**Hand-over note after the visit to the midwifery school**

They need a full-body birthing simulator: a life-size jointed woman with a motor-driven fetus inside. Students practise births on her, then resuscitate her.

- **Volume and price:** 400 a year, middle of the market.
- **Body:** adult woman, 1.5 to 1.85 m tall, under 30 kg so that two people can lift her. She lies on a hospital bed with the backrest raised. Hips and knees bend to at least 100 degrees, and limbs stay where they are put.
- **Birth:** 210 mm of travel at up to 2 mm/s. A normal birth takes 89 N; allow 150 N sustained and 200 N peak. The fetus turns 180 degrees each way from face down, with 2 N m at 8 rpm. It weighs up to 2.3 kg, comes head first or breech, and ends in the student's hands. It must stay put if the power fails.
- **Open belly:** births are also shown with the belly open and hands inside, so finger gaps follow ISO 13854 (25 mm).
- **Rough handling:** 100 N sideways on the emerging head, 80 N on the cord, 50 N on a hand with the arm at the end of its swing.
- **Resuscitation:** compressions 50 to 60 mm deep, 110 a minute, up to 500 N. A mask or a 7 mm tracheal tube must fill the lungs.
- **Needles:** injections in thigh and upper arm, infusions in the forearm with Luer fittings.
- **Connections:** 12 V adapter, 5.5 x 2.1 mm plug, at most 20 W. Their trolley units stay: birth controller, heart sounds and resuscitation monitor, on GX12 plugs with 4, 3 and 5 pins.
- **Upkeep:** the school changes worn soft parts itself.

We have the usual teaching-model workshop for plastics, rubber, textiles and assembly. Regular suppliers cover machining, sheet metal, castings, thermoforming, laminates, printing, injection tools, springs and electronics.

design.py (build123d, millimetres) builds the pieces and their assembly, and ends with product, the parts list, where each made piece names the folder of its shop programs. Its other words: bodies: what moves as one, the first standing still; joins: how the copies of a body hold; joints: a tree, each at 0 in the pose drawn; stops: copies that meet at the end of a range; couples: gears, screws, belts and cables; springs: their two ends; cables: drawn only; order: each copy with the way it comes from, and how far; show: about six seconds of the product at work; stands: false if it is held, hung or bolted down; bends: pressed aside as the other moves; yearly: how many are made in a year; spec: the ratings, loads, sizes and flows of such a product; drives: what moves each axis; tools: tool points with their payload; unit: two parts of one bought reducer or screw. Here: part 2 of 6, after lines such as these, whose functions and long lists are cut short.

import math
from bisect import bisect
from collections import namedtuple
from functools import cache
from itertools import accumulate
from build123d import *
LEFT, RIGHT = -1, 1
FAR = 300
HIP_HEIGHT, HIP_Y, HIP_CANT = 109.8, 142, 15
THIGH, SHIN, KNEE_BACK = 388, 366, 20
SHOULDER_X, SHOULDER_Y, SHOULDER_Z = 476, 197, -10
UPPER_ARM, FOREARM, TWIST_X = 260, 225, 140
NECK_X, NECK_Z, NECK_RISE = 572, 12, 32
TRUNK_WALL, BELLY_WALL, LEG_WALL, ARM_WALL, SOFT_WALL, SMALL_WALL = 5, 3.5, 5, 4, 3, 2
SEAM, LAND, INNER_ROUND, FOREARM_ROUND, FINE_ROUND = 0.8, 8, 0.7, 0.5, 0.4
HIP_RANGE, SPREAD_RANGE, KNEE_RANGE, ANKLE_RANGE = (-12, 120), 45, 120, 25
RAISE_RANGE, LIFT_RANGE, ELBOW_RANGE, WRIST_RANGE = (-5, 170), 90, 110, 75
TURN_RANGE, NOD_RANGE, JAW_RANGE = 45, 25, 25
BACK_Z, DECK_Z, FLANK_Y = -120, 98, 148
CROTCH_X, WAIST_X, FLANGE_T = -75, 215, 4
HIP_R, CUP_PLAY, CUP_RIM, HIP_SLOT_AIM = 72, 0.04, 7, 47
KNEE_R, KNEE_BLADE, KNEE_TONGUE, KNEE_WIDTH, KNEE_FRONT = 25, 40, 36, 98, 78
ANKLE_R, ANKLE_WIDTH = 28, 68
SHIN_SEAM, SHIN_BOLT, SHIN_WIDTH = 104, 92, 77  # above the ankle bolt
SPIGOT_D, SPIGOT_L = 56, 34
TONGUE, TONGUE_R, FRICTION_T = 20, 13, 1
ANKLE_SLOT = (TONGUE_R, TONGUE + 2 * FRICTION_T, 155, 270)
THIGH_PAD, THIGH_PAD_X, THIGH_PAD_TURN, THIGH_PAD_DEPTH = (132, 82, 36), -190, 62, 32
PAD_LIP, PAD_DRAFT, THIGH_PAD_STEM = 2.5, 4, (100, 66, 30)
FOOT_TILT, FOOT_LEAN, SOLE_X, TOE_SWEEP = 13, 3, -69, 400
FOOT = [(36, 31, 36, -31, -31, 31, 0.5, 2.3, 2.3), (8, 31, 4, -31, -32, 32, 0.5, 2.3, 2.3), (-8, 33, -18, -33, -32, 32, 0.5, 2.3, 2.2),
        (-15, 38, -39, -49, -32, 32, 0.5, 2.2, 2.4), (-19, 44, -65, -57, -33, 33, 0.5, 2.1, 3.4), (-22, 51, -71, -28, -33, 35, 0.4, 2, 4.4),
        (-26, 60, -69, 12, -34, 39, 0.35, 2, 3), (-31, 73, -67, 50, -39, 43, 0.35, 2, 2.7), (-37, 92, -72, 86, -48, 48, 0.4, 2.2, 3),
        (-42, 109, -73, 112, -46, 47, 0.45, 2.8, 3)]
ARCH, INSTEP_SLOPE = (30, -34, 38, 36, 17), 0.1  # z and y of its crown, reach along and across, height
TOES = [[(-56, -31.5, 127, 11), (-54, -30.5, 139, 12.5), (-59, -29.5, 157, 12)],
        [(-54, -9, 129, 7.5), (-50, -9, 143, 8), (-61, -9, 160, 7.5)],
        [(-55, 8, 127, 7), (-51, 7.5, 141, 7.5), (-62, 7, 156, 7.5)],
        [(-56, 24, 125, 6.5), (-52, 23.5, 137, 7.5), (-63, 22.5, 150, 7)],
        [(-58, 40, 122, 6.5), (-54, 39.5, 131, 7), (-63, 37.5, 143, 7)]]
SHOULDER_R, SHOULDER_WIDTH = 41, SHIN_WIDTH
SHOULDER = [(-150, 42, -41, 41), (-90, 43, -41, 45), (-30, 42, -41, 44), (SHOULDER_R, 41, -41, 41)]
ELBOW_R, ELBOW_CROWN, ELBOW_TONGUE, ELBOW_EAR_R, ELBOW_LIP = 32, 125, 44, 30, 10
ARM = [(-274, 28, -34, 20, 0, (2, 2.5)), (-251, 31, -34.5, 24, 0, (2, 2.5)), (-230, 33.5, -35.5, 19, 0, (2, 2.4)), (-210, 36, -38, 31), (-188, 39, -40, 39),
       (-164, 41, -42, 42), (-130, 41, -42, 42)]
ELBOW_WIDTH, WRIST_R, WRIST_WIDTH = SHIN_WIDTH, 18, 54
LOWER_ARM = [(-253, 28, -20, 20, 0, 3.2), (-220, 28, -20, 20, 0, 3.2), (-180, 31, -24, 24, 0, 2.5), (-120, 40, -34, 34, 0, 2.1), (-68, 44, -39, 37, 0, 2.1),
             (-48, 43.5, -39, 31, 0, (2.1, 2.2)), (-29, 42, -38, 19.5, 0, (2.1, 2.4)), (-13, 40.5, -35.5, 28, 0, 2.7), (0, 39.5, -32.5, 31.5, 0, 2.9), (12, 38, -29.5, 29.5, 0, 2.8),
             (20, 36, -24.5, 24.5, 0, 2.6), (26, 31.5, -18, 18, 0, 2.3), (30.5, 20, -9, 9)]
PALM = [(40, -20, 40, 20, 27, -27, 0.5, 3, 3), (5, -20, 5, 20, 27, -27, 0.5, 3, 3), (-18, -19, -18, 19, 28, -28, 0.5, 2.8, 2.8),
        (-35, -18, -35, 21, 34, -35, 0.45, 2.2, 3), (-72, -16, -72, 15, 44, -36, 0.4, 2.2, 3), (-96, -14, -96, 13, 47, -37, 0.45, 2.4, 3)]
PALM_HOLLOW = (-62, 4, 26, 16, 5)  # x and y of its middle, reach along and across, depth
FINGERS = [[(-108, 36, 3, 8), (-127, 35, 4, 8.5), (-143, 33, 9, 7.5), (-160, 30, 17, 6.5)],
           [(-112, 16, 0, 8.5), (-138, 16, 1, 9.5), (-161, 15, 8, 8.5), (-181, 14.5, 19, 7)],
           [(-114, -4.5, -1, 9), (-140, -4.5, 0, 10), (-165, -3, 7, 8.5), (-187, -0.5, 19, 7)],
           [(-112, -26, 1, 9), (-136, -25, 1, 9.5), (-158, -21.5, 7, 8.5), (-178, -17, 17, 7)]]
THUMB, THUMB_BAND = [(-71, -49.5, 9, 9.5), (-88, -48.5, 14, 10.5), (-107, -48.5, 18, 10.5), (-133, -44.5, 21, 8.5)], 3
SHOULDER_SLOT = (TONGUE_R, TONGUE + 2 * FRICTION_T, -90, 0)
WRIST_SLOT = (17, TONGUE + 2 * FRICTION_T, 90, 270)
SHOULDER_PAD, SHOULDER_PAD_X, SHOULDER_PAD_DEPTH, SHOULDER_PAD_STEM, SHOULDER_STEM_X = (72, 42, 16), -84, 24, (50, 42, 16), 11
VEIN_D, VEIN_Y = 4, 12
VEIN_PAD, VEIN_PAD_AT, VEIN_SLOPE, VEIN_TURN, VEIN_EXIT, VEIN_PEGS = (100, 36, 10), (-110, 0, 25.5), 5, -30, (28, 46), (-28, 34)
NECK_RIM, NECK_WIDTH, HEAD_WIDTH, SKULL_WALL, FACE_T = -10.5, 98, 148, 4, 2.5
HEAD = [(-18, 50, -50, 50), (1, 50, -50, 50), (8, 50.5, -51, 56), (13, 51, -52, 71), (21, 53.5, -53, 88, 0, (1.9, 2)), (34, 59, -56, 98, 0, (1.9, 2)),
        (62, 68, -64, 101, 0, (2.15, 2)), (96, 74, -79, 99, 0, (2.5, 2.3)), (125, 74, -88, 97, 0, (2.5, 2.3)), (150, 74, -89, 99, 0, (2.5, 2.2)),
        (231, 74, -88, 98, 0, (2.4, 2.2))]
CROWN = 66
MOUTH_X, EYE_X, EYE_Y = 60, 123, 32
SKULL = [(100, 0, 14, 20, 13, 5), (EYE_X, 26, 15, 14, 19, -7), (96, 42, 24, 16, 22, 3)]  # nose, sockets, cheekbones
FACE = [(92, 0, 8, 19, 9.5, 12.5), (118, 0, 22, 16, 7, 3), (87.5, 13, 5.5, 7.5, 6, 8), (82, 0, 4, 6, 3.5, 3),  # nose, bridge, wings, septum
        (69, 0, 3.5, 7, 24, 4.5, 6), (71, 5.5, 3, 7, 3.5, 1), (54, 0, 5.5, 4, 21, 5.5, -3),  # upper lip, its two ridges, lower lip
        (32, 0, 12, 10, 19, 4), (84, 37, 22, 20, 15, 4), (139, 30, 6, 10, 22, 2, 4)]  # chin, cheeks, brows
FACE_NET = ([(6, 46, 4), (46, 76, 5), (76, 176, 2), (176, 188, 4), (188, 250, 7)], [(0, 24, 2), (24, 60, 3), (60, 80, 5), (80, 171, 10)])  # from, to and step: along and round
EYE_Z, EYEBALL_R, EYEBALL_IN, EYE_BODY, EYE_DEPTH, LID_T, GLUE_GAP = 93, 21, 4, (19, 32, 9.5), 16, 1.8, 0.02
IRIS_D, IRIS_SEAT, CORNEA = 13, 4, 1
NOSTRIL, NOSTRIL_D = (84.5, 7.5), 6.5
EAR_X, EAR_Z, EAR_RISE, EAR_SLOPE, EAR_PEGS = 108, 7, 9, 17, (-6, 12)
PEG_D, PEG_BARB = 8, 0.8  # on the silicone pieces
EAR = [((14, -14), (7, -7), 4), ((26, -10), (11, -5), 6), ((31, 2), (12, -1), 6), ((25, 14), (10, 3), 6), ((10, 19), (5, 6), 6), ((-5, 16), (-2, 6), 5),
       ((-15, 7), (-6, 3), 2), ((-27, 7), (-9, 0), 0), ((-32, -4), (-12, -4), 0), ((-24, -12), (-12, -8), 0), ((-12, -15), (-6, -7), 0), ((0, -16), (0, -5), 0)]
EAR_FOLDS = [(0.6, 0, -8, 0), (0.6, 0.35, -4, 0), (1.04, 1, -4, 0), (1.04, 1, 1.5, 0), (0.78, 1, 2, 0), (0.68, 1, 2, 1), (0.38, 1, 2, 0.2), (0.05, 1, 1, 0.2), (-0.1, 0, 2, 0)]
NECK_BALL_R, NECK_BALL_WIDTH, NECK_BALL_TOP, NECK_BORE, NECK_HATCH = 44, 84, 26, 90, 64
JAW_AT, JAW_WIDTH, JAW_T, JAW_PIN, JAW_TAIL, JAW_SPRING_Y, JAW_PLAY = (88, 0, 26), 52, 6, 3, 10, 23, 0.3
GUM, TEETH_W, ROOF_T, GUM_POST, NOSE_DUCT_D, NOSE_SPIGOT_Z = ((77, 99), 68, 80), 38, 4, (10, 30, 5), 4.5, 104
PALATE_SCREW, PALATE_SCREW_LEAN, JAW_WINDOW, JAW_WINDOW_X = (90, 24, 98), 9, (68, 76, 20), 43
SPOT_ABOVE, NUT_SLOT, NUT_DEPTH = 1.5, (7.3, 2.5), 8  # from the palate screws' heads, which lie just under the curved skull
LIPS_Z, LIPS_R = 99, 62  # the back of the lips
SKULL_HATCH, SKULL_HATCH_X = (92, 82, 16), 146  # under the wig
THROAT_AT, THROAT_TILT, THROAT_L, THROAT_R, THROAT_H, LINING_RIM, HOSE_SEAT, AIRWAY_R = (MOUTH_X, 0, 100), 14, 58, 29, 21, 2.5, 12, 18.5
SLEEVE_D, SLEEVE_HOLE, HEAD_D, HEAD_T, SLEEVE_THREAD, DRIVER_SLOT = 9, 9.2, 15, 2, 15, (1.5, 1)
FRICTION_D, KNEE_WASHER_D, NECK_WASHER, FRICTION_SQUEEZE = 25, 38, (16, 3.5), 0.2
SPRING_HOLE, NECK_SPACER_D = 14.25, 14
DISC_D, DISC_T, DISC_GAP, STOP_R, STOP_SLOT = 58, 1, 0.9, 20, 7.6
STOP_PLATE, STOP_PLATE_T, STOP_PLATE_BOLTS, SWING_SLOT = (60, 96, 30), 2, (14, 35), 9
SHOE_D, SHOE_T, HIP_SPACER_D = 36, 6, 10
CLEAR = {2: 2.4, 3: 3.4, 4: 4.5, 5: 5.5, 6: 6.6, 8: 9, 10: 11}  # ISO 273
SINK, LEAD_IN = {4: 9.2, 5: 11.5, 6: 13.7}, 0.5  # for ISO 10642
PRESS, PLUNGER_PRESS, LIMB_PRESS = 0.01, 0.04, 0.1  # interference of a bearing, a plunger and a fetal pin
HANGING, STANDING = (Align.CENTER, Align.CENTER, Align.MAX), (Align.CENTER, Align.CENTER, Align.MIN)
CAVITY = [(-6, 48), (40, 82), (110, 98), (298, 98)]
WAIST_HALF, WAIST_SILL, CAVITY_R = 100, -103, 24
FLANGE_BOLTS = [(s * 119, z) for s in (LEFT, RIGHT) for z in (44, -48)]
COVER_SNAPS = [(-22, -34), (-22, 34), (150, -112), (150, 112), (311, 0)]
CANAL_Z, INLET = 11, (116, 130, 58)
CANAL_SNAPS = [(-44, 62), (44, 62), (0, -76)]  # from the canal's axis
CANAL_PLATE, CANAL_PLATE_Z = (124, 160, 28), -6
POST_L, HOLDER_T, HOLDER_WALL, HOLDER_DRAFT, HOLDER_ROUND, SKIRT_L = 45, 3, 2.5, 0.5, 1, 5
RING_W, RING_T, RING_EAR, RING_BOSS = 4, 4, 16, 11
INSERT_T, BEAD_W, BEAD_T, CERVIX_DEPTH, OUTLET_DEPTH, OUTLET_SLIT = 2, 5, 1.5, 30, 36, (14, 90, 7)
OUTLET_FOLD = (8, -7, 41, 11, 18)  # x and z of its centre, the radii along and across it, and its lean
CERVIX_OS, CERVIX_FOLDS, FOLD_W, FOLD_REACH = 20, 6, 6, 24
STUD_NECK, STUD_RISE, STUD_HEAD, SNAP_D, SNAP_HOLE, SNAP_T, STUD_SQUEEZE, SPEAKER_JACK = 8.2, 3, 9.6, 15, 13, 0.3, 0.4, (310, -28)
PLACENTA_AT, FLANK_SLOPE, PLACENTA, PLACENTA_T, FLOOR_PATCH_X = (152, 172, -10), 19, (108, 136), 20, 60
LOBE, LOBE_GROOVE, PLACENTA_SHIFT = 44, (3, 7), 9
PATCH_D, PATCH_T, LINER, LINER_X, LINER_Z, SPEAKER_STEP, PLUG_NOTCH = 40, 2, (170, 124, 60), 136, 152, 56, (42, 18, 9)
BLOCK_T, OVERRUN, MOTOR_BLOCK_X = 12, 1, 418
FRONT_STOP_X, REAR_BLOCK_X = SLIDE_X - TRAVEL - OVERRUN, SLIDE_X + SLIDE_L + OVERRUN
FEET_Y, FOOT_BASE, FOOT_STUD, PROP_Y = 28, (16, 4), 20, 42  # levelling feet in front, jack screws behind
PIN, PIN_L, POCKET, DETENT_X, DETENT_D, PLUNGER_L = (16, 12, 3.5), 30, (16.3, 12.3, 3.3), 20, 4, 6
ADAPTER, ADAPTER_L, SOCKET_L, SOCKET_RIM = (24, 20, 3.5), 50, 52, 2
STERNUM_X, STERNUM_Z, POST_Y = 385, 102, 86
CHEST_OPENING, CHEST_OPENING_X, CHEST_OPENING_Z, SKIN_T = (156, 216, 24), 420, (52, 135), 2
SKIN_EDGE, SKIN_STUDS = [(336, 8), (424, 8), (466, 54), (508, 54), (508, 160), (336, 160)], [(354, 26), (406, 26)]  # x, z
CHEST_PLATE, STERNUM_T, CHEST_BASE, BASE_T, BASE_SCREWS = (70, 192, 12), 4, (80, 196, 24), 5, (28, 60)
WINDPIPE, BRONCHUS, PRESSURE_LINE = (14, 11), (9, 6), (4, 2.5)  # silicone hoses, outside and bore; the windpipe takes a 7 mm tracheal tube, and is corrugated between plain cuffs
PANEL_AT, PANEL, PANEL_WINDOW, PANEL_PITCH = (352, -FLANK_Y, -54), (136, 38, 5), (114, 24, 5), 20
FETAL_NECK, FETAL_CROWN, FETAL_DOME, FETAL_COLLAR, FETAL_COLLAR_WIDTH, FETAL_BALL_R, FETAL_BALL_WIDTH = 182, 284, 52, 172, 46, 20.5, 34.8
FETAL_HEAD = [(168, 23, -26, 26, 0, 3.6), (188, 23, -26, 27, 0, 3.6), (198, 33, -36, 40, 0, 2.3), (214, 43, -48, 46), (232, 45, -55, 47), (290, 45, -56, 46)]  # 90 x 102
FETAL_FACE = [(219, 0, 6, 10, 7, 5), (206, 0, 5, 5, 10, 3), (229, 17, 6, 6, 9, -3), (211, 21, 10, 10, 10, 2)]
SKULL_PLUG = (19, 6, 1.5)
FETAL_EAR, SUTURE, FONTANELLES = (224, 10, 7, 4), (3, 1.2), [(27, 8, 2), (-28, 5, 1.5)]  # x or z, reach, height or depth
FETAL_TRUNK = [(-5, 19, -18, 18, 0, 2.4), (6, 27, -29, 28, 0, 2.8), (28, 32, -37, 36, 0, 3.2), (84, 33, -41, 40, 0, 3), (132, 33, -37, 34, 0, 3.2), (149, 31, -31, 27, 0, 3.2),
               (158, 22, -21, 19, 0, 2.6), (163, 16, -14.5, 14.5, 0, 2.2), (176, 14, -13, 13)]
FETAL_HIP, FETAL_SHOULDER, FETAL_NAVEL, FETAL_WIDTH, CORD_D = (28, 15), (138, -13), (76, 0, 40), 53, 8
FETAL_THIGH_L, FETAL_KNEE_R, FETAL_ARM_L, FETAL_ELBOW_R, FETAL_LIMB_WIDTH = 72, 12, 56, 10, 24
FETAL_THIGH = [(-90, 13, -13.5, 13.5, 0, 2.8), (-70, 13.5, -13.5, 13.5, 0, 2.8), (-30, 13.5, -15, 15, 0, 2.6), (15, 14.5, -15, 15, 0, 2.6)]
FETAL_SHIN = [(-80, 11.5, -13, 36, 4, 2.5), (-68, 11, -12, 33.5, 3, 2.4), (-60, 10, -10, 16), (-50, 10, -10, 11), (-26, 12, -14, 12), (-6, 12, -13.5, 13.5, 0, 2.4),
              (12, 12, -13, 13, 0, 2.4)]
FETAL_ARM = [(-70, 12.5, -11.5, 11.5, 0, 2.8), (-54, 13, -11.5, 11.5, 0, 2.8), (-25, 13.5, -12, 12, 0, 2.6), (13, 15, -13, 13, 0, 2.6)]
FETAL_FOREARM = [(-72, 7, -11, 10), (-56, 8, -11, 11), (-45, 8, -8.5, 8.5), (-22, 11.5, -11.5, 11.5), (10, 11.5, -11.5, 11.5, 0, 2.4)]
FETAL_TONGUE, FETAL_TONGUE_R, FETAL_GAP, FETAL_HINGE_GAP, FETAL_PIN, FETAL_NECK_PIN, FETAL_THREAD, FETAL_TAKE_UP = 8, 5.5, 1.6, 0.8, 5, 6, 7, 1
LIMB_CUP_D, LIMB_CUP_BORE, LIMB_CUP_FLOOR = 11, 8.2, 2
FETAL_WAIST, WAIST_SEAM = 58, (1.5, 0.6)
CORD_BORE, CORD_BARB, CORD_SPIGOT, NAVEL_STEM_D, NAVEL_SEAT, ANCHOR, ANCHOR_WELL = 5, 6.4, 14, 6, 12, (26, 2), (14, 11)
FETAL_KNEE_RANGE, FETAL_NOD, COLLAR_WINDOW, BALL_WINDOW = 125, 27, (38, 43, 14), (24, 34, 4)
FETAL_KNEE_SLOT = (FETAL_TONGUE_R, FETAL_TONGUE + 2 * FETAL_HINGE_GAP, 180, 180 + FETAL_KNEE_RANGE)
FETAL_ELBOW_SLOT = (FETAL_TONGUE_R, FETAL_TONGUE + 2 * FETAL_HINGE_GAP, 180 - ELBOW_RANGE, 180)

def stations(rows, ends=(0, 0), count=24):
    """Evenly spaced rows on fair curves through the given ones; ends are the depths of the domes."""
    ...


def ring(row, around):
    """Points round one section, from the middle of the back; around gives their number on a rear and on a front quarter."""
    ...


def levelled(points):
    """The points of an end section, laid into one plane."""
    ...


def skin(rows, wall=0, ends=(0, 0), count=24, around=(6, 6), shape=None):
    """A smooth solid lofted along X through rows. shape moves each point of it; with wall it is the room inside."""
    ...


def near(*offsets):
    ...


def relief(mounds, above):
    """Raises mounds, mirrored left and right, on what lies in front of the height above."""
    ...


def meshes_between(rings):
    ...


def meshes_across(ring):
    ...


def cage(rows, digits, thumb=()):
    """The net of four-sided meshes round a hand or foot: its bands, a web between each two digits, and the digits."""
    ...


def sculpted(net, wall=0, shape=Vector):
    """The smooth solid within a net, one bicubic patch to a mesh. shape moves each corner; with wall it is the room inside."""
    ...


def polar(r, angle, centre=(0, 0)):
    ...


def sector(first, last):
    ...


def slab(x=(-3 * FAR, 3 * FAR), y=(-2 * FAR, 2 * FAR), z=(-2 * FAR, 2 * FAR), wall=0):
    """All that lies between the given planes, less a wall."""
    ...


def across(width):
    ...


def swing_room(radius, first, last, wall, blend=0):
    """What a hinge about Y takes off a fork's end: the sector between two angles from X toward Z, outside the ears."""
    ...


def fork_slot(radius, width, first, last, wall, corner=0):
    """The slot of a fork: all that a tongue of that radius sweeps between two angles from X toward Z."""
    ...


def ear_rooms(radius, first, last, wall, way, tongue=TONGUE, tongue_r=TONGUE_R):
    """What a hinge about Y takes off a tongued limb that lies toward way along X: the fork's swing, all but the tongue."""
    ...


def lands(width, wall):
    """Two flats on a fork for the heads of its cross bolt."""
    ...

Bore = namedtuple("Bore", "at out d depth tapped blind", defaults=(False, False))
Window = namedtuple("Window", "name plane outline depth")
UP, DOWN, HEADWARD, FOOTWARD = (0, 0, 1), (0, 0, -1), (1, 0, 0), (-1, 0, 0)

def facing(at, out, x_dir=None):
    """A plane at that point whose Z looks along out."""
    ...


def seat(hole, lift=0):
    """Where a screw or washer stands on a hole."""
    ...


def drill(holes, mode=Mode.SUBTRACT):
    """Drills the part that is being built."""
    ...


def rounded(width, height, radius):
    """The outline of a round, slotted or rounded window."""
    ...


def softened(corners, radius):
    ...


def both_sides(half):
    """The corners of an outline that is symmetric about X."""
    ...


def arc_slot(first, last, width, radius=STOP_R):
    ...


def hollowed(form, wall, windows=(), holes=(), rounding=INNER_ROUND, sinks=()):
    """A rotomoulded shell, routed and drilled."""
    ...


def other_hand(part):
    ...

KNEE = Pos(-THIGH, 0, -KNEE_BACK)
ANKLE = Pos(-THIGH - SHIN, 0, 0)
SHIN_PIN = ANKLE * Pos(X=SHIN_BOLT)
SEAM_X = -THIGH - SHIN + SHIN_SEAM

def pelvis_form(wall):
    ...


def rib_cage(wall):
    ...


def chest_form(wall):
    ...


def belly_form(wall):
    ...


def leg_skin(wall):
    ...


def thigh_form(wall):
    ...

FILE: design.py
@cache
def calf_form(wall):
    with BuildPart() as knee:  # the thigh's swing, all but the tongue, whose blade fills the bent knee
        with BuildSketch(Plane.XZ) as outline:
            Polygon(*sector(-151, KNEE_FRONT + 1), align=None)
            Circle(KNEE_R + SEAM)
            fillet(outline.vertices().sort_by_distance(polar(KNEE_R, KNEE_FRONT))[0], KNEE_R)
        extrude(amount=FAR / 3, both=True)
        with BuildSketch(Plane.XZ):
            Circle(KNEE_BLADE)
            Polygon(*sector(0, 120), align=None, mode=Mode.INTERSECT)
            SlotCenterPoint(polar(KNEE_R, 150), (0, 0), KNEE_BLADE)
        extrude(amount=KNEE_TONGUE / 2, both=True, mode=Mode.SUBTRACT)
        if wall:
            offset(amount=wall)
    with BuildPart() as form:
        add(leg_skin(wall))
        add(slab(x=(SEAM_X - SPIGOT_L, -THIGH + 3 * KNEE_R), wall=wall), mode=Mode.INTERSECT)
        add(KNEE * knee.part, mode=Mode.SUBTRACT)
        with BuildSketch() as step:  # round the spigot
            with Locations((SEAM_X + wall, SPIGOT_D / 2 - wall)):
                Rectangle(FAR / 3, FAR / 3, align=(Align.MAX, Align.MIN))
            if wall:
                fillet(step.vertices(), wall)
        revolve(axis=Axis.X, mode=Mode.SUBTRACT)
    return form.part


@cache
def ankle_form(wall):
    with BuildPart() as form:
        add(leg_skin(wall))
        add(slab(x=(-3 * FAR, SEAM_X), wall=wall), mode=Mode.INTERSECT)
        with Locations(ANKLE):
            add(swing_room(ANKLE_R, 89, 271, wall), mode=Mode.SUBTRACT)
            add(fork_slot(*ANKLE_SLOT, wall), mode=Mode.SUBTRACT)
            add(lands(ANKLE_WIDTH, wall), mode=Mode.SUBTRACT)
        add(SHIN_PIN * lands(SHIN_WIDTH, wall), mode=Mode.SUBTRACT)
    return form.part


def foot_line(p):
    """The inner side rises in an arch under a high instep. The sole slopes toward the toes, and the forefoot leans inward and is longest at the big toe."""
    z, y, long, wide, high = ARCH
    ahead, low, height = max(p.Z, 0) ** 2 / (abs(p.Z) + 40), min(max(-p.X / 50, 0), 1), p.X - SOLE_X
    rise = high * near((p.Z - z) / long, (p.Y - y) / wide, height / (1.3 * high)) - INSTEP_SLOPE * p.Y * height / wide * near((p.Z - z - long) / long)
    return p + Vector(rise - p.Z * math.tan(math.radians(FOOT_TILT)) * low * low * (3 - 2 * low), -ahead * math.tan(math.radians(FOOT_LEAN)), -ahead * p.Y / TOE_SWEEP)


@cache
def foot_form(wall):
    """The right foot."""
    with BuildPart() as form:
        add(sculpted(cage(FOOT, TOES), wall, foot_line))
        add(ear_rooms(ANKLE_R, -115, 115, wall, way=-1), mode=Mode.SUBTRACT)
    return form.part


@cache
def shoulder_form(wall):
    """Its own Z points away from the chest."""
    with BuildPart() as form:
        add(skin(SHOULDER, wall, (0, SHOULDER_R), 28))
        add(slab(x=(-TWIST_X, FAR), wall=wall), mode=Mode.INTERSECT)
        add(fork_slot(*SHOULDER_SLOT, wall), mode=Mode.SUBTRACT)
        add(lands(SHOULDER_WIDTH, wall), mode=Mode.SUBTRACT)
    return form.part


def elbow_profile(inset, width):
    """The elbow is a crowned barrel about its bolt, so that its seams stay close at every bend."""
    with BuildSketch() as profile:
        Rectangle(2 * ELBOW_R, width, align=(Align.MAX, Align.CENTER))
        with Locations((ELBOW_CROWN - ELBOW_R, 0)):
            Circle(ELBOW_CROWN - inset, mode=Mode.INTERSECT)
    return profile.face()


@cache
def upper_arm_form(wall):
    """It ends in the middle of the elbow's barrel; the forearm's ears are the barrel's ends. The point of the elbow stops the forearm's lip when the arm is straight."""
    with BuildPart() as ear_room:
        Cylinder(ELBOW_EAR_R + SEAM, ELBOW_WIDTH, align=STANDING)
        if wall:
            offset(amount=wall)
    with BuildPart() as form:
        add(skin(ARM, wall, count=20))
        add(slab(x=(SEAM - UPPER_ARM - ELBOW_LIP - wall / 7, -TWIST_X - DISC_GAP), wall=wall), mode=Mode.INTERSECT)
        with Locations((-UPPER_ARM, 0, 0)):
            add(Solid.revolve(elbow_profile(wall, ELBOW_WIDTH), 360, Axis.Y))
        with Locations([facing((-UPPER_ARM, s * ELBOW_TONGUE / 2, 0), (0, s, 0), FOOTWARD) for s in (LEFT, RIGHT)]):
            add(ear_room.part, mode=Mode.SUBTRACT)
    return form.part


VEIN_BED = Pos(VEIN_PAD_AT) * Rot(Y=-VEIN_SLOPE)


def vein_pocket(wall):
    """A closed trough in the forearm's skin, so that what leaks from a vein stays outside the shell."""
    with BuildPart() as pocket:
        with BuildSketch(Plane.XY.offset(-wall)):
            RectangleRounded(VEIN_PAD[0] + 2 * wall, VEIN_PAD[1] + 2 * wall, VEIN_PAD[2] + wall)
        extrude(amount=20, taper=-VEIN_SLOPE - 3)
        fillet(pocket.edges().group_by(Axis.Z)[0], 1 + wall)
    return pocket.part


def elbow_cup(wall):
    """The room between the forearm's ears. Its lip closes on the barrel behind, and it is open toward the crook."""
    width = ELBOW_TONGUE + 2 * FRICTION_T
    with BuildSketch() as section:
        add(elbow_profile(-SEAM, width))
        if wall:
            offset(amount=wall)
            split(bisect_by=Plane.YZ, keep=Keep.BOTTOM)
    with BuildPart() as cup:
        revolve(section.face(), -Axis.Y, 90)
        extrude(section.face(), 2 * ELBOW_R, UP)
        add(slab((-ELBOW_LIP - wall, FAR), across(width + 2 * wall)))
    return cup.part


@cache
def forearm_skin(wall):
    return skin(LOWER_ARM, wall, count=44)


@cache
def forearm_form(wall):
    with BuildPart() as form:
        add(forearm_skin(wall))
        add(VEIN_BED * vein_pocket(wall), mode=Mode.SUBTRACT)
        add(elbow_cup(wall), mode=Mode.SUBTRACT)
        add(lands(ELBOW_WIDTH, wall), mode=Mode.SUBTRACT)
        with Locations((-FOREARM, 0, 0)):
            add(swing_room(WRIST_R, 78, 282, wall), mode=Mode.SUBTRACT)
            add(fork_slot(*WRIST_SLOT, wall), mode=Mode.SUBTRACT)
            add(lands(WRIST_WIDTH, wall), mode=Mode.SUBTRACT)
    return form.part


def palm_line(p):
    """The palm is hollow between the balls of thumb and little finger."""
    x, y, long, wide, deep = PALM_HOLLOW
    return p - Vector(0, 0, deep * near((p.X - x) / long, (p.Y - y) / wide) * (p.Z > 0))


@cache
def hand_form(wall):
    """The left hand, with its palm toward Z."""
    with BuildPart() as wrist:  # a square shoulder on both sides of the tongue
        add(slab(x=(-WRIST_R - SEAM, FAR)))
        with BuildSketch(Plane.XZ):
            SlotCenterPoint((-WRIST_R, 0), (0, 0), 2 * WRIST_SLOT[0])
        extrude(amount=TONGUE / 2, both=True, mode=Mode.SUBTRACT)
        if wall:
            offset(amount=wall)
    with BuildPart() as form:
        add(sculpted(cage(PALM, FINGERS, THUMB), wall, palm_line))
        add(wrist.part, mode=Mode.SUBTRACT)
    return form.part


@cache
def head_form(wall):
    with BuildPart() as form:
        add(skin(HEAD, wall, (0, CROWN), 54, (16, 20), relief(SKULL, 30)))
        add([slab(x=(-FAR, NECK_RIM + wall)), lands(NECK_WIDTH, wall)], mode=Mode.SUBTRACT)
    return form.part


def eyelids(p):
    """The lids lie over the eyeballs, and run out into the sockets."""
    radius, off = EYEBALL_R + LID_T, math.hypot(p.X - EYE_X, abs(p.Y) - EYE_Y + EYEBALL_IN)
    proud = EYE_Z - EYEBALL_R + math.sqrt(radius ** 2 - off ** 2) - p.Z if off < radius else -FAR
    return p + Vector(0, 0, math.log1p(math.exp(2 * proud)) / 2)


@cache
def face_form():
    """The outside of the face, lofted through sections that lie closest at lips, nose and eyes."""
    along, round_it = ([k for span in spans for k in range(*span)] for spans in FACE_NET)
    round_it, rows, quarter = sorted({*round_it, *(-k for k in round_it)}), stations(HEAD, (0, CROWN), 320), 140
    net = [[points[2 * quarter + k] for k in round_it] for points in (ring(rows[i], (quarter, quarter)) for i in along)]
    features, sections = relief(SKULL + FACE, 30), []
    for before, row, after in zip(net, net[1:], net[2:]):
        points = [eyelids(features(p + (b - a).cross(d - c).normalized() * FACE_T)) for a, p, b, c, d in zip(row, row[1:], row[2:], before[1:], after[1:])]
        if before is net[0] or after is net[-1]:
            points = levelled(points)
        sections.append(Wire([Edge.make_spline(points, parameters=round_it[1:-1]), Edge.make_line(points[-1], points[0])]))
    return Solid.make_loft(sections)


@cache
def neck_form(wall):
    with BuildPart() as form:
        Sphere(NECK_BALL_R - wall, rotation=(0, 90, 0))
        add(slab((DISC_GAP - NECK_RISE, NECK_BALL_TOP), across(NECK_BALL_WIDTH), wall=wall), mode=Mode.INTERSECT)
    return form.part


def fetal_features(p):
    """Ears, face, and the sutures and two fontanelles by which a finger tells how the head lies."""
    (width, depth), (ear_x, long, wide, high), centre = SUTURE, FETAL_EAR, Vector(FETAL_HEAD[-1][0] - FETAL_DOME, 0)
    lines = [p.Y, *(p.Z - z for z, _, _ in FONTANELLES)]
    dent = max(*(depth * near(off / width) for off in lines), *(deep * near(p.Y / reach, (p.Z - z) / reach) for z, reach, deep in FONTANELLES))
    ear = Vector(0, math.copysign(high, p.Y) * near((p.X - ear_x) / long, p.Z / wide))
    return relief(FETAL_FACE, 0)(p) + ear - (p - centre).normalized() * dent * min(max((p.X - centre.X) / 15, 0), 1)


@cache
def fetal_head_form(wall):
    with BuildPart() as form:
        add(skin(FETAL_HEAD, wall, (0, FETAL_DOME), 48, (16, 16), fetal_features))
        add(slab(x=(FETAL_COLLAR, FETAL_CROWN), wall=wall), mode=Mode.INTERSECT)
    return form.part


@cache
def fetal_trunk_form(wall):
    with BuildPart() as form:
        add(skin(FETAL_TRUNK, wall, count=44))
        add(slab((0, FAR), across(FETAL_WIDTH), wall=wall), mode=Mode.INTERSECT)  # flats on which the limbs swing
        if not wall:
            width, depth = WAIST_SEAM
            with BuildPart(mode=Mode.SUBTRACT):  # the seam round the waist
                add(slab((FETAL_WAIST, FETAL_WAIST + width)))
                add(skin(FETAL_TRUNK, depth, count=44) & slab(y=across(FETAL_WIDTH), wall=depth), mode=Mode.SUBTRACT)
        with BuildPart():  # the head nods on this ball
            with Locations((FETAL_NECK, 0, 0)):
                Sphere(FETAL_BALL_R - wall, rotation=(0, 90, 0))
            add(slab(y=across(FETAL_BALL_WIDTH), wall=wall), mode=Mode.INTERSECT)
    return form.part


@cache
def fetal_thigh_form(wall):
    with BuildPart() as form:
        add(skin(FETAL_THIGH, wall, (0, FETAL_THIGH[-1][0])))
        add(slab(y=across(FETAL_LIMB_WIDTH), wall=wall), mode=Mode.INTERSECT)
        with Locations((-FETAL_THIGH_L, 0, 0)):
            add(swing_room(FETAL_KNEE_R, 89, 334, wall), mode=Mode.SUBTRACT)
            add(fork_slot(*FETAL_KNEE_SLOT, wall), mode=Mode.SUBTRACT)
    return form.part


@cache
def fetal_shin_form(wall):
    with BuildPart() as form:
        add(skin(FETAL_SHIN, wall, (7, 0), 44, (5, 10)))
        add(ear_rooms(FETAL_KNEE_R, -153, 91, wall, -1, FETAL_TONGUE, FETAL_TONGUE_R), mode=Mode.SUBTRACT)
    return form.part


@cache
def fetal_arm_form(wall):
    with BuildPart() as form:
        add(skin(FETAL_ARM, wall, (0, FETAL_ARM[-1][0])))
        add(slab(y=across(FETAL_LIMB_WIDTH), wall=wall), mode=Mode.INTERSECT)
        with Locations((-FETAL_ARM_L, 0, 0)):
            add(swing_room(FETAL_ELBOW_R, 28, 271, wall), mode=Mode.SUBTRACT)
            add(fork_slot(*FETAL_ELBOW_SLOT, wall), mode=Mode.SUBTRACT)
    return form.part


@cache
def fetal_forearm_form(wall):
    with BuildPart() as form:
        add(skin(FETAL_FOREARM, wall, (11, 0), 32))
        add(ear_rooms(FETAL_ELBOW_R, -91, 140, wall, -1, FETAL_TONGUE, FETAL_TONGUE_R), mode=Mode.SUBTRACT)
    return form.part


# ======== Shells

def cross_hole(at, width, d=SLEEVE_HOLE):
    x, _, z = at
    return Bore((x, -width / 2 - 1, z), (0, -1, 0), d, width + 2)


def spring_holes(at, width, wall):
    """A spring passes through the outer wall of each hollow ear and presses on the inner one."""
    x, _, z = at
    return [Bore((x, s * (width / 2 + 1), z), (0, s, 0), SPRING_HOLE, wall + 4) for s in (LEFT, RIGHT)]


def hip_hole(side):
    inward = Vector(math.sin(math.radians(HIP_CANT)), -side * math.cos(math.radians(HIP_CANT)))
    return Bore(Vector(0, side * HIP_Y) + inward * (HIP_R - 1), -inward, HIP_SPACER_D + 0.2, TRUNK_WALL + 3)


def waist_window(x, out):
    return Window("waist", facing((x + out[0], 0, 0), out), rounded(2 * WAIST_HALF, FAR, CAVITY_R).moved(Pos(Y=out[0] * (WAIST_SILL + FAR / 2))), TRUNK_WALL + 3)


CAVITY_OUTLINE = softened(both_sides(CAVITY), CAVITY_R)
DECK_WINDOW = Window("belly opening", facing((0, 0, DECK_Z + 1), UP), CAVITY_OUTLINE, 12)
SNAP_HOLES = [Bore((x, y, DECK_Z), UP, CLEAR[4], TRUNK_WALL + 1) for x, y in COVER_SNAPS]
FLANGE_HOLES = [Bore((WAIST_X, y, z), HEADWARD, CLEAR[6], TRUNK_WALL + 1) for y, z in FLANGE_BOLTS]
CANAL_HOLES = [Bore((CROTCH_X, y, CANAL_Z + z), FOOTWARD, CLEAR[4], TRUNK_WALL + 1) for y, z in CANAL_SNAPS]
PELVIS_WINDOWS = [DECK_WINDOW, waist_window(WAIST_X, HEADWARD), Window("outlet", facing((CROTCH_X - 1, 0, CANAL_Z), FOOTWARD), rounded(*INLET), TRUNK_WALL + 2)]
PELVIS_HOLES = [*SNAP_HOLES[:-1], *FLANGE_HOLES, *CANAL_HOLES, hip_hole(LEFT), hip_hole(RIGHT)]


def make_pelvis():
    return hollowed(pelvis_form, TRUNK_WALL, PELVIS_WINDOWS, PELVIS_HOLES)

PANEL_FACE = facing(PANEL_AT, (0, LEFT, 0))
NECK_FACE = facing((NECK_X - NECK_RISE + 1, 0, NECK_Z), HEADWARD)
PANEL_SCREWS = [(s * (PANEL[0] / 2 - 5), t * (PANEL[1] / 2 - 7)) for s in (-1, 1) for t in (-1, 1)]
PANEL_HOLES = [Bore(PANEL_FACE.from_local_coords(p), (0, LEFT, 0), CLEAR[3], TRUNK_WALL + 1) for p in PANEL_SCREWS]
BASE_HOLES = [Bore((STERNUM_X + t * BASE_SCREWS[0], s * BASE_SCREWS[1], BACK_Z), DOWN, CLEAR[6], TRUNK_WALL + 1) for s in (LEFT, RIGHT) for t in (-1, 1)]
PROP_HOLES = [Bore((REAR_BLOCK_X + BLOCK_T / 2, s * PROP_Y, BACK_Z), DOWN, CLEAR[8], TRUNK_WALL + 1) for s in (LEFT, RIGHT)]
SKIN_HOLES = [Bore((x, s * FLANK_Y, z), (0, s, 0), CLEAR[4], TRUNK_WALL + 1) for s in (LEFT, RIGHT) for x, z in SKIN_STUDS]
STOP_BOLTS = [(s * STOP_PLATE_BOLTS[0], t * STOP_PLATE_BOLTS[1]) for s in (-1, 1) for t in (-1, 1)]
STOP_HOLES = {s: [Bore((SHOULDER_X + x, s * FLANK_Y, SHOULDER_Z + z), (0, s, 0), CLEAR[5], TRUNK_WALL + 1) for x, z in STOP_BOLTS] for s in (LEFT, RIGHT)}
CHEST_WINDOWS = [
    DECK_WINDOW, waist_window(WAIST_X + FLANGE_T, FOOTWARD),
    Window("chest opening", facing((CHEST_OPENING_X, 0, CHEST_OPENING_Z[1]), UP), rounded(*CHEST_OPENING), CHEST_OPENING_Z[1] - CHEST_OPENING_Z[0]),
    Window("airway slot", NECK_FACE, arc_slot(90 - TURN_RANGE, 90 + TURN_RANGE, WINDPIPE[0] + 1, AIRWAY_R), TRUNK_WALL + 3),
    Window("neck stop slot", NECK_FACE, arc_slot(270 - TURN_RANGE, 270 + TURN_RANGE, STOP_SLOT), TRUNK_WALL + 3),
    Window("panel opening", PANEL_FACE.offset(1), rounded(*PANEL_WINDOW), TRUNK_WALL + 2),
    *(Window("shoulder screw relief", facing((SHOULDER_X, s * (FLANK_Y + 1), SHOULDER_Z), (0, s, 0)),
             arc_slot(*sorted(s * a for a in RAISE_RANGE), SWING_SLOT + 1), TRUNK_WALL + 3) for s in (LEFT, RIGHT))]
JACK_HOLE = Bore((*SPEAKER_JACK, DECK_Z), UP, 6.3, TRUNK_WALL + 1)
CHEST_HOLES = [SNAP_HOLES[-1], JACK_HOLE, *PANEL_HOLES, *BASE_HOLES, *PROP_HOLES, *SKIN_HOLES, *STOP_HOLES[LEFT], *STOP_HOLES[RIGHT],
               *(Bore((WAIST_X + FLANGE_T, y, z), FOOTWARD, CLEAR[6], TRUNK_WALL + 1) for y, z in FLANGE_BOLTS),
               *(Bore((SHOULDER_X, s * FLANK_Y, SHOULDER_Z), (0, s, 0), 8.3, TRUNK_WALL + 1) for s in (LEFT, RIGHT)),
               Bore((NECK_X - NECK_RISE, 0, NECK_Z), HEADWARD, 6.3, TRUNK_WALL + 1)]


def make_chest():
    return hollowed(chest_form, TRUNK_WALL, CHEST_WINDOWS, CHEST_HOLES)


BELLY_WINDOWS = [Window("underside", facing((0, 0, DECK_Z - 1), DOWN), CAVITY_OUTLINE, BELLY_WALL + 2),
                 Window("plug notch", facing((CAVITY[-1][0], SPEAKER_JACK[1], DECK_Z - 1), DOWN), rounded(*PLUG_NOTCH), BELLY_WALL + 2)]
BELLY_HOLES = [Bore((x, y, DECK_Z), DOWN, SNAP_HOLE, BELLY_WALL + 1) for x, y in COVER_SNAPS]


def make_belly_cover():
    return hollowed(belly_form, BELLY_WALL, BELLY_WINDOWS, BELLY_HOLES)


def thigh_windows(side):
    """The injection pad's opening, and the slot in which the hip bolt lets the leg spread."""
    pad = Vector(0, *polar(1, 90 - side * THIGH_PAD_TURN))
    slot = Vector(polar(1, -side * HIP_SLOT_AIM))
    shut, spread = (round(HIP_R * math.sin(math.radians(HIP_SLOT_AIM + HIP_CANT + a - 90)), 1) for a in (0, SPREAD_RANGE))
    width = HIP_SPACER_D + 0.4
    return [Window("pad opening", facing(Vector(THIGH_PAD_X, 0) + pad * (HIP_R + 6), pad), rounded(*THIGH_PAD), THIGH_PAD_DEPTH),
            Window("bolt slot", facing(slot * (HIP_R + 1), slot), Pos(X=(shut + spread) / 2) * rounded(spread - shut + width - 0.6, width, width / 2), 21)]


THIGH_HOLES = [cross_hole(KNEE.position, KNEE_WIDTH), *spring_holes(KNEE.position, KNEE_WIDTH, LEG_WALL)]


def make_right_thigh():
    return hollowed(thigh_form, LEG_WALL, thigh_windows(RIGHT), THIGH_HOLES)


def make_left_thigh():
    return hollowed(thigh_form, LEG_WALL, thigh_windows(LEFT), THIGH_HOLES)


CALF_HOLES = [cross_hole(KNEE.position, KNEE_TONGUE), cross_hole(SHIN_PIN.position, SPIGOT_D)]


def make_calf():
    return hollowed(calf_form, LEG_WALL, holes=CALF_HOLES)


ANKLE_WINDOWS = [Window("spigot seat", facing((SEAM_X + 1, 0, 0), HEADWARD), rounded(SPIGOT_D + 0.4, SPIGOT_D + 0.4, SPIGOT_D / 2 + 0.2), LEG_WALL + 2)]
ANKLE_HOLES = [cross_hole(ANKLE.position, ANKLE_WIDTH), cross_hole(SHIN_PIN.position, SHIN_WIDTH)]


def make_ankle():
    return hollowed(ankle_form, LEG_WALL, ANKLE_WINDOWS, ANKLE_HOLES, FINE_ROUND)


TONGUE_HOLES = [cross_hole((0, 0, 0), TONGUE)]


@cache
def make_right_foot():
    return hollowed(foot_form, SMALL_WALL, holes=TONGUE_HOLES)


def make_left_foot():
    return other_hand(make_right_foot())


def swivel_hole(x, out):
    """The sprung bolt's hole in a limb's flat end."""
    return Bore((x, 0, 0), out, 6.1, ARM_WALL + 1)


SHOULDER_WINDOWS = [Window("pad opening", facing((SHOULDER_PAD_X, 0, SHOULDER_R + 6), UP), rounded(*SHOULDER_PAD), SHOULDER_PAD_DEPTH)]
SHOULDER_HOLES = [cross_hole((0, 0, 0), SHOULDER_WIDTH), *spring_holes((0, 0, 0), SHOULDER_WIDTH, ARM_WALL), Bore((-TWIST_X, 0, 0), FOOTWARD, 6.3, ARM_WALL + 1)]


def make_shoulder():
    return hollowed(shoulder_form, ARM_WALL, SHOULDER_WINDOWS, SHOULDER_HOLES)


UPPER_ARM_HOLES = [swivel_hole(-TWIST_X - DISC_GAP, HEADWARD), cross_hole((-UPPER_ARM, 0, 0), ELBOW_TONGUE),
                   Bore((-UPPER_ARM - ELBOW_R - 1, 0, 0), FOOTWARD, 11, 9)]  # the key's way to the twist bolt


def make_upper_arm():
    return hollowed(upper_arm_form, ARM_WALL, holes=UPPER_ARM_HOLES)


FOREARM_HOLES = [cross_hole((0, 0, 0), ELBOW_WIDTH), *spring_holes((0, 0, 0), ELBOW_WIDTH, ARM_WALL), cross_hole((-FOREARM, 0, 0), WRIST_WIDTH),
                 *(Bore((VEIN_BED * Pos(X=x)).position, Plane(VEIN_BED).z_dir, PEG_D, ARM_WALL + 1) for x in VEIN_PEGS)]


def make_forearm():
    return hollowed(forearm_form, ARM_WALL, holes=FOREARM_HOLES, rounding=FOREARM_ROUND)


@cache
def make_left_hand():
    return hollowed(hand_form, SMALL_WALL, holes=TONGUE_HOLES)


def make_right_hand():
    return other_hand(make_left_hand())


HEAD_WINDOWS = [Window("jaw opening", facing((JAW_WINDOW_X, 0, LIPS_Z + 6), UP), rounded(*JAW_WINDOW), 66),
                *(Window("eye", facing((EYE_X, s * EYE_Y, EYE_Z + 3), UP), rounded(*EYE_BODY), EYE_DEPTH + 6) for s in (LEFT, RIGHT)),
                Window("hatch", facing((SKULL_HATCH_X, 0, -90), DOWN), rounded(*SKULL_HATCH), 40),
                Window("neck", facing((NECK_RIM - 1, 0, 0), FOOTWARD), rounded(NECK_BORE, NECK_BORE, NECK_BORE / 2), SKULL_WALL + 2)]
EAR_HOLES = [Bore((EAR_X + x, s * (HEAD_WIDTH / 2 + FACE_T + 1), EAR_Z), (0, s, 0), PEG_D, FACE_T + SKULL_WALL + 3) for s in (LEFT, RIGHT) for x in EAR_PEGS]
NOSTRILS = [Bore((NOSTRIL[0], s * NOSTRIL[1], NOSE_SPIGOT_Z), UP, NOSTRIL_D, 12) for s in (LEFT, RIGHT)]
PALATE_SCREWS = [Bore((x, s * y, z), (0, *polar(1, 90 - s * PALATE_SCREW_LEAN)), CLEAR[4], SKULL_WALL + 1) for x, y, z in [PALATE_SCREW] for s in (LEFT, RIGHT)]
PALATE_SPOTS = [Bore(tuple(seat(hole, SPOT_ABOVE).position), hole.out, SINK[4], SPOT_ABOVE) for hole in PALATE_SCREWS]
HEAD_HOLES = [cross_hole((0, 0, 0), NECK_WIDTH), *EAR_HOLES, *PALATE_SPOTS, *PALATE_SCREWS, *(hole._replace(d=NOSTRIL_D + 1) for hole in NOSTRILS)]


def make_head():
    """The firm skull. It carries the nod's bolt, the palate and the eyes, and bears a mask's pressure on nose and cheekbones."""
    sinks = [seat(hole) * Cone(1, SINK[4] / 2, SINK[4] / 2 - 1, align=HANGING) for hole in PALATE_SCREWS]
    return hollowed(head_form, SKULL_WALL, HEAD_WINDOWS, HEAD_HOLES, sinks=sinks)


NECK_WINDOWS = [Window("hatch", facing((NECK_BALL_TOP + 1, 0, 0), HEADWARD), rounded(NECK_HATCH, NECK_HATCH, NECK_HATCH / 2), ARM_WALL + 2)]
NECK_HOLES = [swivel_hole(DISC_GAP - NECK_RISE, FOOTWARD), cross_hole((0, 0, 0), NECK_BALL_WIDTH, NECK_SPACER_D),
              *(Bore((DISC_GAP - NECK_RISE, 0, z), FOOTWARD, d, ARM_WALL + 1) for z, d in ((-STOP_R, CLEAR[4]), (AIRWAY_R, WINDPIPE[0] + 1)))]


def make_neck_ball():
    return hollowed(neck_form, ARM_WALL, NECK_WINDOWS, NECK_HOLES)


# ======== Fetus

SOCKET_SEAT = rounded(ADAPTER[0] + 0.1, ADAPTER[1] + 0.1, ADAPTER[2])
FETAL_HOLE = FETAL_PIN - LIMB_PRESS
FETAL_HEAD_WINDOWS = [Window("skull socket", facing((FETAL_CROWN + 1, 0, 0), HEADWARD), SOCKET_SEAT, ARM_WALL + 4),
                      Window("collar", facing((FETAL_COLLAR - 1, 0, 0), FOOTWARD), rounded(*COLLAR_WINDOW), ARM_WALL + 1.5)]
FETAL_HEAD_HOLES = [cross_hole((FETAL_NECK, 0, 0), FETAL_COLLAR_WIDTH, FETAL_NECK_PIN - LIMB_PRESS)]
FETAL_TRUNK_WINDOWS = [Window("drive socket", facing((-1, 0, 0), FOOTWARD), SOCKET_SEAT, ARM_WALL + 3),
                       Window("clevis slot", facing((FETAL_NECK + FETAL_BALL_R + 1, 0, 0), HEADWARD), rounded(*BALL_WINDOW), FETAL_BALL_R - 1)]
FETAL_TRUNK_HOLES = [*(cross_hole((x, 0, z), FETAL_WIDTH, FETAL_HOLE) for x, z in (FETAL_HIP, FETAL_SHOULDER)), cross_hole((FETAL_NECK, 0, 0), FETAL_BALL_WIDTH, FETAL_NECK_PIN + 0.1),
                     Bore(Vector(FETAL_NAVEL) + UP, UP, CORD_D, ARM_WALL + 2)]  # the cord passes the navel
FETAL_THIGH_HOLES, FETAL_ARM_HOLES = ([cross_hole((0, 0, 0), FETAL_LIMB_WIDTH, LIMB_CUP_D + 0.05), cross_hole((-length, 0, 0), FETAL_LIMB_WIDTH, FETAL_HOLE)]
                                      for length in (FETAL_THIGH_L, FETAL_ARM_L))
FETAL_TONGUE_HOLES = [cross_hole((0, 0, 0), FETAL_TONGUE, FETAL_PIN + 0.1)]


def make_fetal_head():
    return hollowed(fetal_head_form, ARM_WALL, FETAL_HEAD_WINDOWS, FETAL_HEAD_HOLES)


def make_fetal_trunk():
    return hollowed(fetal_trunk_form, ARM_WALL, FETAL_TRUNK_WINDOWS, FETAL_TRUNK_HOLES)


def make_fetal_thigh():
    return hollowed(fetal_thigh_form, SMALL_WALL, holes=FETAL_THIGH_HOLES, rounding=FINE_ROUND)


def make_fetal_shin():
    return hollowed(fetal_shin_form, SMALL_WALL, holes=FETAL_TONGUE_HOLES, rounding=FINE_ROUND)


def make_fetal_arm():
    return hollowed(fetal_arm_form, SMALL_WALL, holes=FETAL_ARM_HOLES, rounding=FINE_ROUND)


def make_fetal_forearm():
    return hollowed(fetal_forearm_form, SMALL_WALL, holes=FETAL_TONGUE_HOLES, rounding=FINE_ROUND)


def make_skull_plug():
    """Closes the socket that takes the drive for a breech birth."""
    radius, height, rim = SKULL_PLUG
    crown = (radius ** 2 + (height - rim) ** 2) / (2 * (height - rim))
    with BuildPart() as plug:
        with BuildSketch(Plane.XZ):
            with BuildLine():
                Polyline((0, height), (0, 0), (radius, 0), (radius, rim))
                TangentArc((0, height), (radius, rim), tangent=(1, 0))
            make_face()
        revolve()
        with Locations((0, 0, height - crown)):  # the sagittal suture
            Torus(crown + SUTURE[0] - SUTURE[1] / 2, SUTURE[0], rotation=(0, 90, 0), mode=Mode.SUBTRACT)
        with BuildSketch():
            RectangleRounded(POCKET[0] + 0.2, POCKET[1] + 0.2, POCKET[2])
        extrude(amount=-10)
    return plug.part


def make_placenta():
    with BuildPart() as placenta:
        extrude(rounded(*PLACENTA, PLACENTA[0] / 2), PLACENTA_T)
        fillet(placenta.edges().group_by(Axis.Z)[0], PLACENTA_T - 2)
        with BuildSketch():  # furrows between the lobes of the mother's side
            with PolarLocations(LOBE / 2, 4):
                Rectangle(LOBE_GROOVE[0], FAR)
        extrude(amount=LOBE_GROOVE[1], mode=Mode.SUBTRACT)
        with BuildSketch(Plane.XY.offset(PLACENTA_T)):  # vessels
            with PolarLocations(0, 9):
                SlotArc(Edge.make_three_point_arc((7, 0), (28, 5), (PLACENTA[0] / 2 - 6, 0)), 3)
        extrude(amount=1.5)
        with Locations((0, 0, PLACENTA_T)):  # the cord runs through here to its anchor
            Cone(10, 7, 6, align=STANDING)
        drill([Bore((0, 0, 0), DOWN, *size) for size in (ANCHOR, ANCHOR_WELL, (CORD_D, FAR))])
    return placenta.part


# ======== Soft inserts

def pad(form, wall, window, stem):
    """An injection pad, flush with the skin. Its stem stands on the far wall of the limb, and its lip catches under the rim of the opening."""
    here = window.plane.location.inverse()
    with BuildPart() as core:
        with BuildSketch():
            add(window.outline)
            offset(amount=PAD_LIP)
        extrude(amount=-window.depth)
        with BuildSketch(Plane.XY.offset(-window.depth)):
            add(stem)
        extrude(amount=-2 * HIP_R, taper=PAD_DRAFT)
        add(here * form(wall - FRICTION_SQUEEZE), mode=Mode.INTERSECT)
    with BuildPart() as foam:
        with BuildSketch():
            add(window.outline)
            offset(amount=FRICTION_SQUEEZE)
        extrude(amount=-window.depth)
        add(here * form(0), mode=Mode.INTERSECT)
        add(core.part)
    return foam.part


def make_left_thigh_pad():
    return pad(leg_skin, LEG_WALL, thigh_windows(LEFT)[0], rounded(*THIGH_PAD_STEM))


def make_right_thigh_pad():
    return pad(leg_skin, LEG_WALL, thigh_windows(RIGHT)[0], rounded(*THIGH_PAD_STEM))


def make_shoulder_pad():
    return pad(shoulder_form, ARM_WALL, SHOULDER_WINDOWS[0], Pos(X=SHOULDER_STEM_X) * rounded(*SHOULDER_PAD_STEM))


def barbed_peg(wall):
    with BuildPart() as peg:
        Cylinder(PEG_D / 2, wall, align=HANGING)
        with Locations((0, 0, -wall)):
            Cone(PEG_D / 2 - PEG_BARB, PEG_D / 2 + PEG_BARB, SOFT_WALL, align=HANGING)
    return peg.part


def make_vein_pad():
    """The skin over the vein, which lies in a groove in its back. Both are pulled off and renewed when they are worn."""
    peg = barbed_peg(ARM_WALL)
    with BuildPart() as cover:
        add(vein_pocket(0))
        add(VEIN_BED.inverse() * forearm_skin(0), mode=Mode.INTERSECT)
        with BuildSketch():
            for width, mode in ((2 * VEIN_Y + VEIN_D, Mode.ADD), (2 * VEIN_Y - VEIN_D, Mode.SUBTRACT)):
                SlotCenterPoint((VEIN_EXIT[0], 0), (VEIN_TURN, 0), width, mode=mode)
            split(bisect_by=Plane.YZ.offset(sum(VEIN_EXIT) / 2), keep=Keep.BOTTOM)
        extrude(amount=VEIN_D, mode=Mode.SUBTRACT)
        with BuildSketch():
            with Locations([(sum(VEIN_EXIT) / 2, s * VEIN_Y) for s in (LEFT, RIGHT)]):
                SlotOverall(VEIN_EXIT[1] - VEIN_EXIT[0], VEIN_D)
        extrude(amount=FAR, mode=Mode.SUBTRACT)
        with Locations([(x, 0) for x in VEIN_PEGS]):
            add(peg)
    return cover.part


def make_belly_liner():
    with BuildPart() as liner:
        with BuildSketch(Plane.XY.offset(LINER_Z)):
            with Locations((LINER_X, 0)):
                RectangleRounded(*LINER)
        extrude(amount=FAR / 4)
        add(belly_form(BELLY_WALL - FRICTION_SQUEEZE), mode=Mode.INTERSECT)
    return liner.part


def make_chest_skin():
    """Buttoned over the opening in the chest: it sinks with the plate under the hands, and rises with either lung."""
    with BuildPart() as sheet:
        add(rib_cage(-SKIN_T))
        with BuildSketch(Plane.XZ):
            add(softened(SKIN_EDGE, 12))
        extrude(amount=FAR, both=True, mode=Mode.INTERSECT)
        add(rib_cage(0), mode=Mode.SUBTRACT)
        drill([Bore((x, FAR, z), (0, 1, 0), STUD_NECK - FRICTION_SQUEEZE, 2 * FAR) for x, z in SKIN_STUDS])
    return sheet.part


def canal_plate(hole_d):
    """The outline that cervix, holder and outlet share, with its three fixing holes."""
    with BuildSketch() as outline:
        with Locations((0, CANAL_PLATE_Z)):
            RectangleRounded(*CANAL_PLATE)
        with Locations(CANAL_SNAPS):
            Circle(hole_d / 2, mode=Mode.SUBTRACT)
    return outline.sketch


HOLDER_L = POST_L + HOLDER_T - INSERT_T + STUD_SQUEEZE


def make_cervix_holder():
    """The birth canal: a tube whose rim clamps the outlet against the crotch from within, as far as its posts let it, and whose flange carries the cervix; three bosses set its squeeze."""
    with BuildPart() as holder:
        with BuildSketch():
            add(rounded(*INLET))
            offset(amount=HOLDER_WALL)
        extrude(amount=HOLDER_L - HOLDER_T, taper=-HOLDER_DRAFT)
        with BuildSketch(Plane.XY.offset(HOLDER_L)):
            add(canal_plate(CLEAR[4]))
        extrude(amount=-HOLDER_T)
        extrude(rounded(*INLET), HOLDER_L, taper=-HOLDER_DRAFT, mode=Mode.SUBTRACT)
        fillet(holder.faces().sort_by(Axis.Z)[-1].inner_wires().sort_by(SortBy.LENGTH)[-1].edges(), HOLDER_ROUND)
        with BuildSketch(Plane.XY.offset(HOLDER_L)):
            with Locations(CANAL_SNAPS):
                Circle(RING_BOSS / 2)
                Circle(CLEAR[4] / 2, mode=Mode.SUBTRACT)
        extrude(amount=INSERT_T - STUD_SQUEEZE)
    return holder.part


def ring_outline(margin=0):
    """The outside of the cervix ring: a band round the inlet, with an ear for each stud."""
    with BuildSketch() as outline:
        SlotOverall(*(v + 2 * (RING_W + margin) for v in INLET[1::-1]), rotation=90)
        for x, y in CANAL_SNAPS:
            SlotCenterPoint((x / 2, y / 2), (x, y), RING_EAR + 2 * margin)
    return outline.face()


def make_cervix_ring():
    """Squeezes the rim of the cervix by a fifth onto the holder, all round."""
    with BuildPart() as clamp:
        with BuildSketch():
            add(ring_outline())
            add(rounded(*INLET), mode=Mode.SUBTRACT)
            with Locations(CANAL_SNAPS):
                Circle(STUD_NECK / 2 + 0.15, mode=Mode.SUBTRACT)
        extrude(amount=RING_T)
    return clamp.part


def canal_dome(depth, inset, fold=()):
    with BuildPart() as cap:
        with BuildSketch(Plane.XZ):
            Ellipse(INLET[0] / 2 - 0.5 - inset, depth - inset)
            Rectangle(FAR, FAR, align=Align.MIN, mode=Mode.INTERSECT)
        revolve()
        if fold:
            x, z, along, radius, lean = fold
            section = Face(Wire.make_circle(radius - inset, facing((0, along, 0), UP, (0, -1, 0))))
            with Locations([Pos(s * x, 0, z) * Rot(Y=s * lean) for s in (LEFT, RIGHT)]):
                add(Solid.revolve(section, 180, Axis.X))
            split(bisect_by=Plane.XY)
    return cap.part


def membrane(depth, opening, post_d, fold=()):
    """A dome of soft silicone (Shore A 15, 700% at break) with a beaded opening, which the fetus stretches."""
    with BuildPart() as insert:
        with BuildSketch():
            add(opening)
            offset(amount=BEAD_W)
        extrude(amount=2 * depth)
        add(canal_dome(depth, -BEAD_T), mode=Mode.INTERSECT)
        add(canal_dome(depth, 0, fold))
        extrude(canal_plate(post_d - FRICTION_SQUEEZE), INSERT_T)
        add(canal_dome(depth, INSERT_T, fold), mode=Mode.SUBTRACT)
        extrude(opening, 2 * depth, mode=Mode.SUBTRACT)
    return insert.part


def make_cervix():
    """The os unfolds to 48 before it stretches, so that the shoulders strain it 100%. A skirt round the holder and a bead round the ring keep its rim from pulling through the clamp."""
    rim = *(v + 2 * BEAD_T for v in CANAL_PLATE[:2]), CANAL_PLATE[2] + BEAD_T
    with BuildSketch() as os:
        Circle(CERVIX_OS / 2)
        with PolarLocations(FOLD_REACH / 2, CERVIX_FOLDS, 90):
            SlotOverall(FOLD_REACH, FOLD_W)
        fillet(os.vertices().filter_by(lambda corner: corner.center().length < CERVIX_OS / 2 + 1), BEAD_T)
    with BuildPart() as cervix:
        with BuildSketch(Plane.XY.offset(INSERT_T + SKIRT_L)):
            with Locations((0, CANAL_PLATE_Z)):
                RectangleRounded(*rim)
                RectangleRounded(*CANAL_PLATE, mode=Mode.SUBTRACT)
        extrude(amount=-INSERT_T - SKIRT_L)
        add(membrane(CERVIX_DEPTH, os.face(), RING_BOSS))
        with BuildSketch():
            with Locations((0, CANAL_PLATE_Z)):
                RectangleRounded(*rim)
            add(ring_outline(BEAD_W), mode=Mode.INTERSECT)
            add(ring_outline(FRICTION_SQUEEZE), mode=Mode.SUBTRACT)
        extrude(amount=-RING_T)
    return cervix.part


def make_outlet_insert():
    """The perineum. Its two hollow labial folds flatten as the head crowns, before the skin stretches. A collar round the end of the canal keeps its rim from pulling out of the clamp."""
    with BuildPart() as outlet:
        with BuildSketch(Plane.XY.offset(INSERT_T)):
            for wall, mode in ((HOLDER_WALL + BEAD_T, Mode.ADD), (HOLDER_WALL, Mode.SUBTRACT)):
                SlotOverall(INLET[1] + 2 * wall, INLET[0] + 2 * wall, rotation=90, mode=mode)
        extrude(amount=-INSERT_T - SKIRT_L)
        add(membrane(OUTLET_DEPTH, rounded(*OUTLET_SLIT), STUD_NECK, OUTLET_FOLD))
    return outlet.part


def make_hip_shoe():
    """The domed acetal washer that the hip spring presses into the thigh's ball; it slides there as the leg spreads."""
    with BuildPart() as shoe:
        with Locations((0, 0, SHOE_T + LEG_WALL - HIP_R)):
            Sphere(HIP_R - LEG_WALL)
        Cylinder(SHOE_D / 2, HIP_R, align=STANDING, mode=Mode.INTERSECT)
        Hole(HIP_SPACER_D / 2 + 0.1)
    return shoe.part


def make_friction_disc():
    with BuildPart() as rubber:
        with BuildSketch():
            Circle(DISC_D / 2)
            Circle(CLEAR[8] / 2, mode=Mode.SUBTRACT)
            for x, d in ((STOP_R, SWING_SLOT), (-AIRWAY_R, WINDPIPE[0] + 1)):
                with Locations((x, 0)):
                    Circle(d / 2, mode=Mode.SUBTRACT)
        extrude(amount=DISC_T)
    return rubber.part


# ======== Face

def ear_fold(out, tall, rise, deep=0):
    spots = [(Vector(concha) * (1 - out) + Vector(rim) * out, furrow) for rim, concha, furrow in EAR]
    return [Vector(p.X, p.Y, tall * (EAR_RISE + p.Y * math.tan(math.radians(EAR_SLOPE))) + rise - deep * furrow) for p, furrow in spots]


@cache
def make_right_ear():  # pegged on, since the face's mould can't draw an ear
    """Its two pegs button the face to the skull."""
    folds, peg = [ear_fold(*fold) for fold in EAR_FOLDS], barbed_peg(FACE_T - FRICTION_SQUEEZE + SKULL_WALL)
    with BuildPart() as ear:
        add(sculpted([*meshes_across(folds[0][::-1]), *meshes_between(folds), *meshes_across(folds[-1])]))
        split(bisect_by=Plane.XY)
        with Locations([(x, 0) for x in EAR_PEGS]):
            add(peg)
    return ear.part


def make_left_ear():
    return other_hand(make_right_ear())


EYES_AT = [Pos(EYE_X, s * EYE_Y, EYE_Z) * Rot(Z=90 - 90 * s) for s in (LEFT, RIGHT)]
IRIS_AT = Pos(0, -EYEBALL_IN, -EYEBALL_R) * Rot(X=-math.degrees(math.asin(EYEBALL_IN / EYEBALL_R))) * Pos(Z=EYEBALL_R - IRIS_SEAT)


@cache
def eyeball():
    with BuildPart() as ball:
        with BuildSketch():
            add(rounded(*EYE_BODY))
            offset(amount=-GLUE_GAP)
        extrude(amount=EYE_DEPTH, both=True)
        with Locations((0, -EYEBALL_IN, -EYEBALL_R)):
            Sphere(EYEBALL_R, rotation=(0, 90, 0), mode=Mode.INTERSECT)
    return ball.part


def make_eye():
    with BuildPart() as eye:
        add(eyeball())
        with Locations(IRIS_AT):
            Cylinder(IRIS_D / 2, 2 * IRIS_SEAT, align=STANDING, mode=Mode.SUBTRACT)
    return eye.part


def make_pupil_insert():
    """The teacher changes it for one with a wide or a narrow pupil."""
    radius = (IRIS_D + PLUNGER_PRESS) / 2
    with BuildPart() as insert:
        with BuildSketch(Plane.XZ):
            with BuildLine():
                Polyline((0, IRIS_SEAT + CORNEA), (0, 0), (radius - LEAD_IN, 0), (radius, LEAD_IN), (radius, IRIS_SEAT - CORNEA))
                TangentArc((0, IRIS_SEAT + CORNEA), (radius, IRIS_SEAT - CORNEA), tangent=(1, 0))
            make_face()
        revolve()
    return insert.part


MOUTH_AT = Pos(THROAT_AT) * Rot(Y=-THROAT_TILT)
LARYNX = Pos(-THROAT_R, 0, -THROAT_L) * Rot(Y=90 + THROAT_TILT) * Pos(X=THROAT_R) * Rot(X=180)
SPRING_SEAT = Pos(JAW_AT) * Pos(JAW_TAIL, JAW_SPRING_Y, JAW_T / 2)
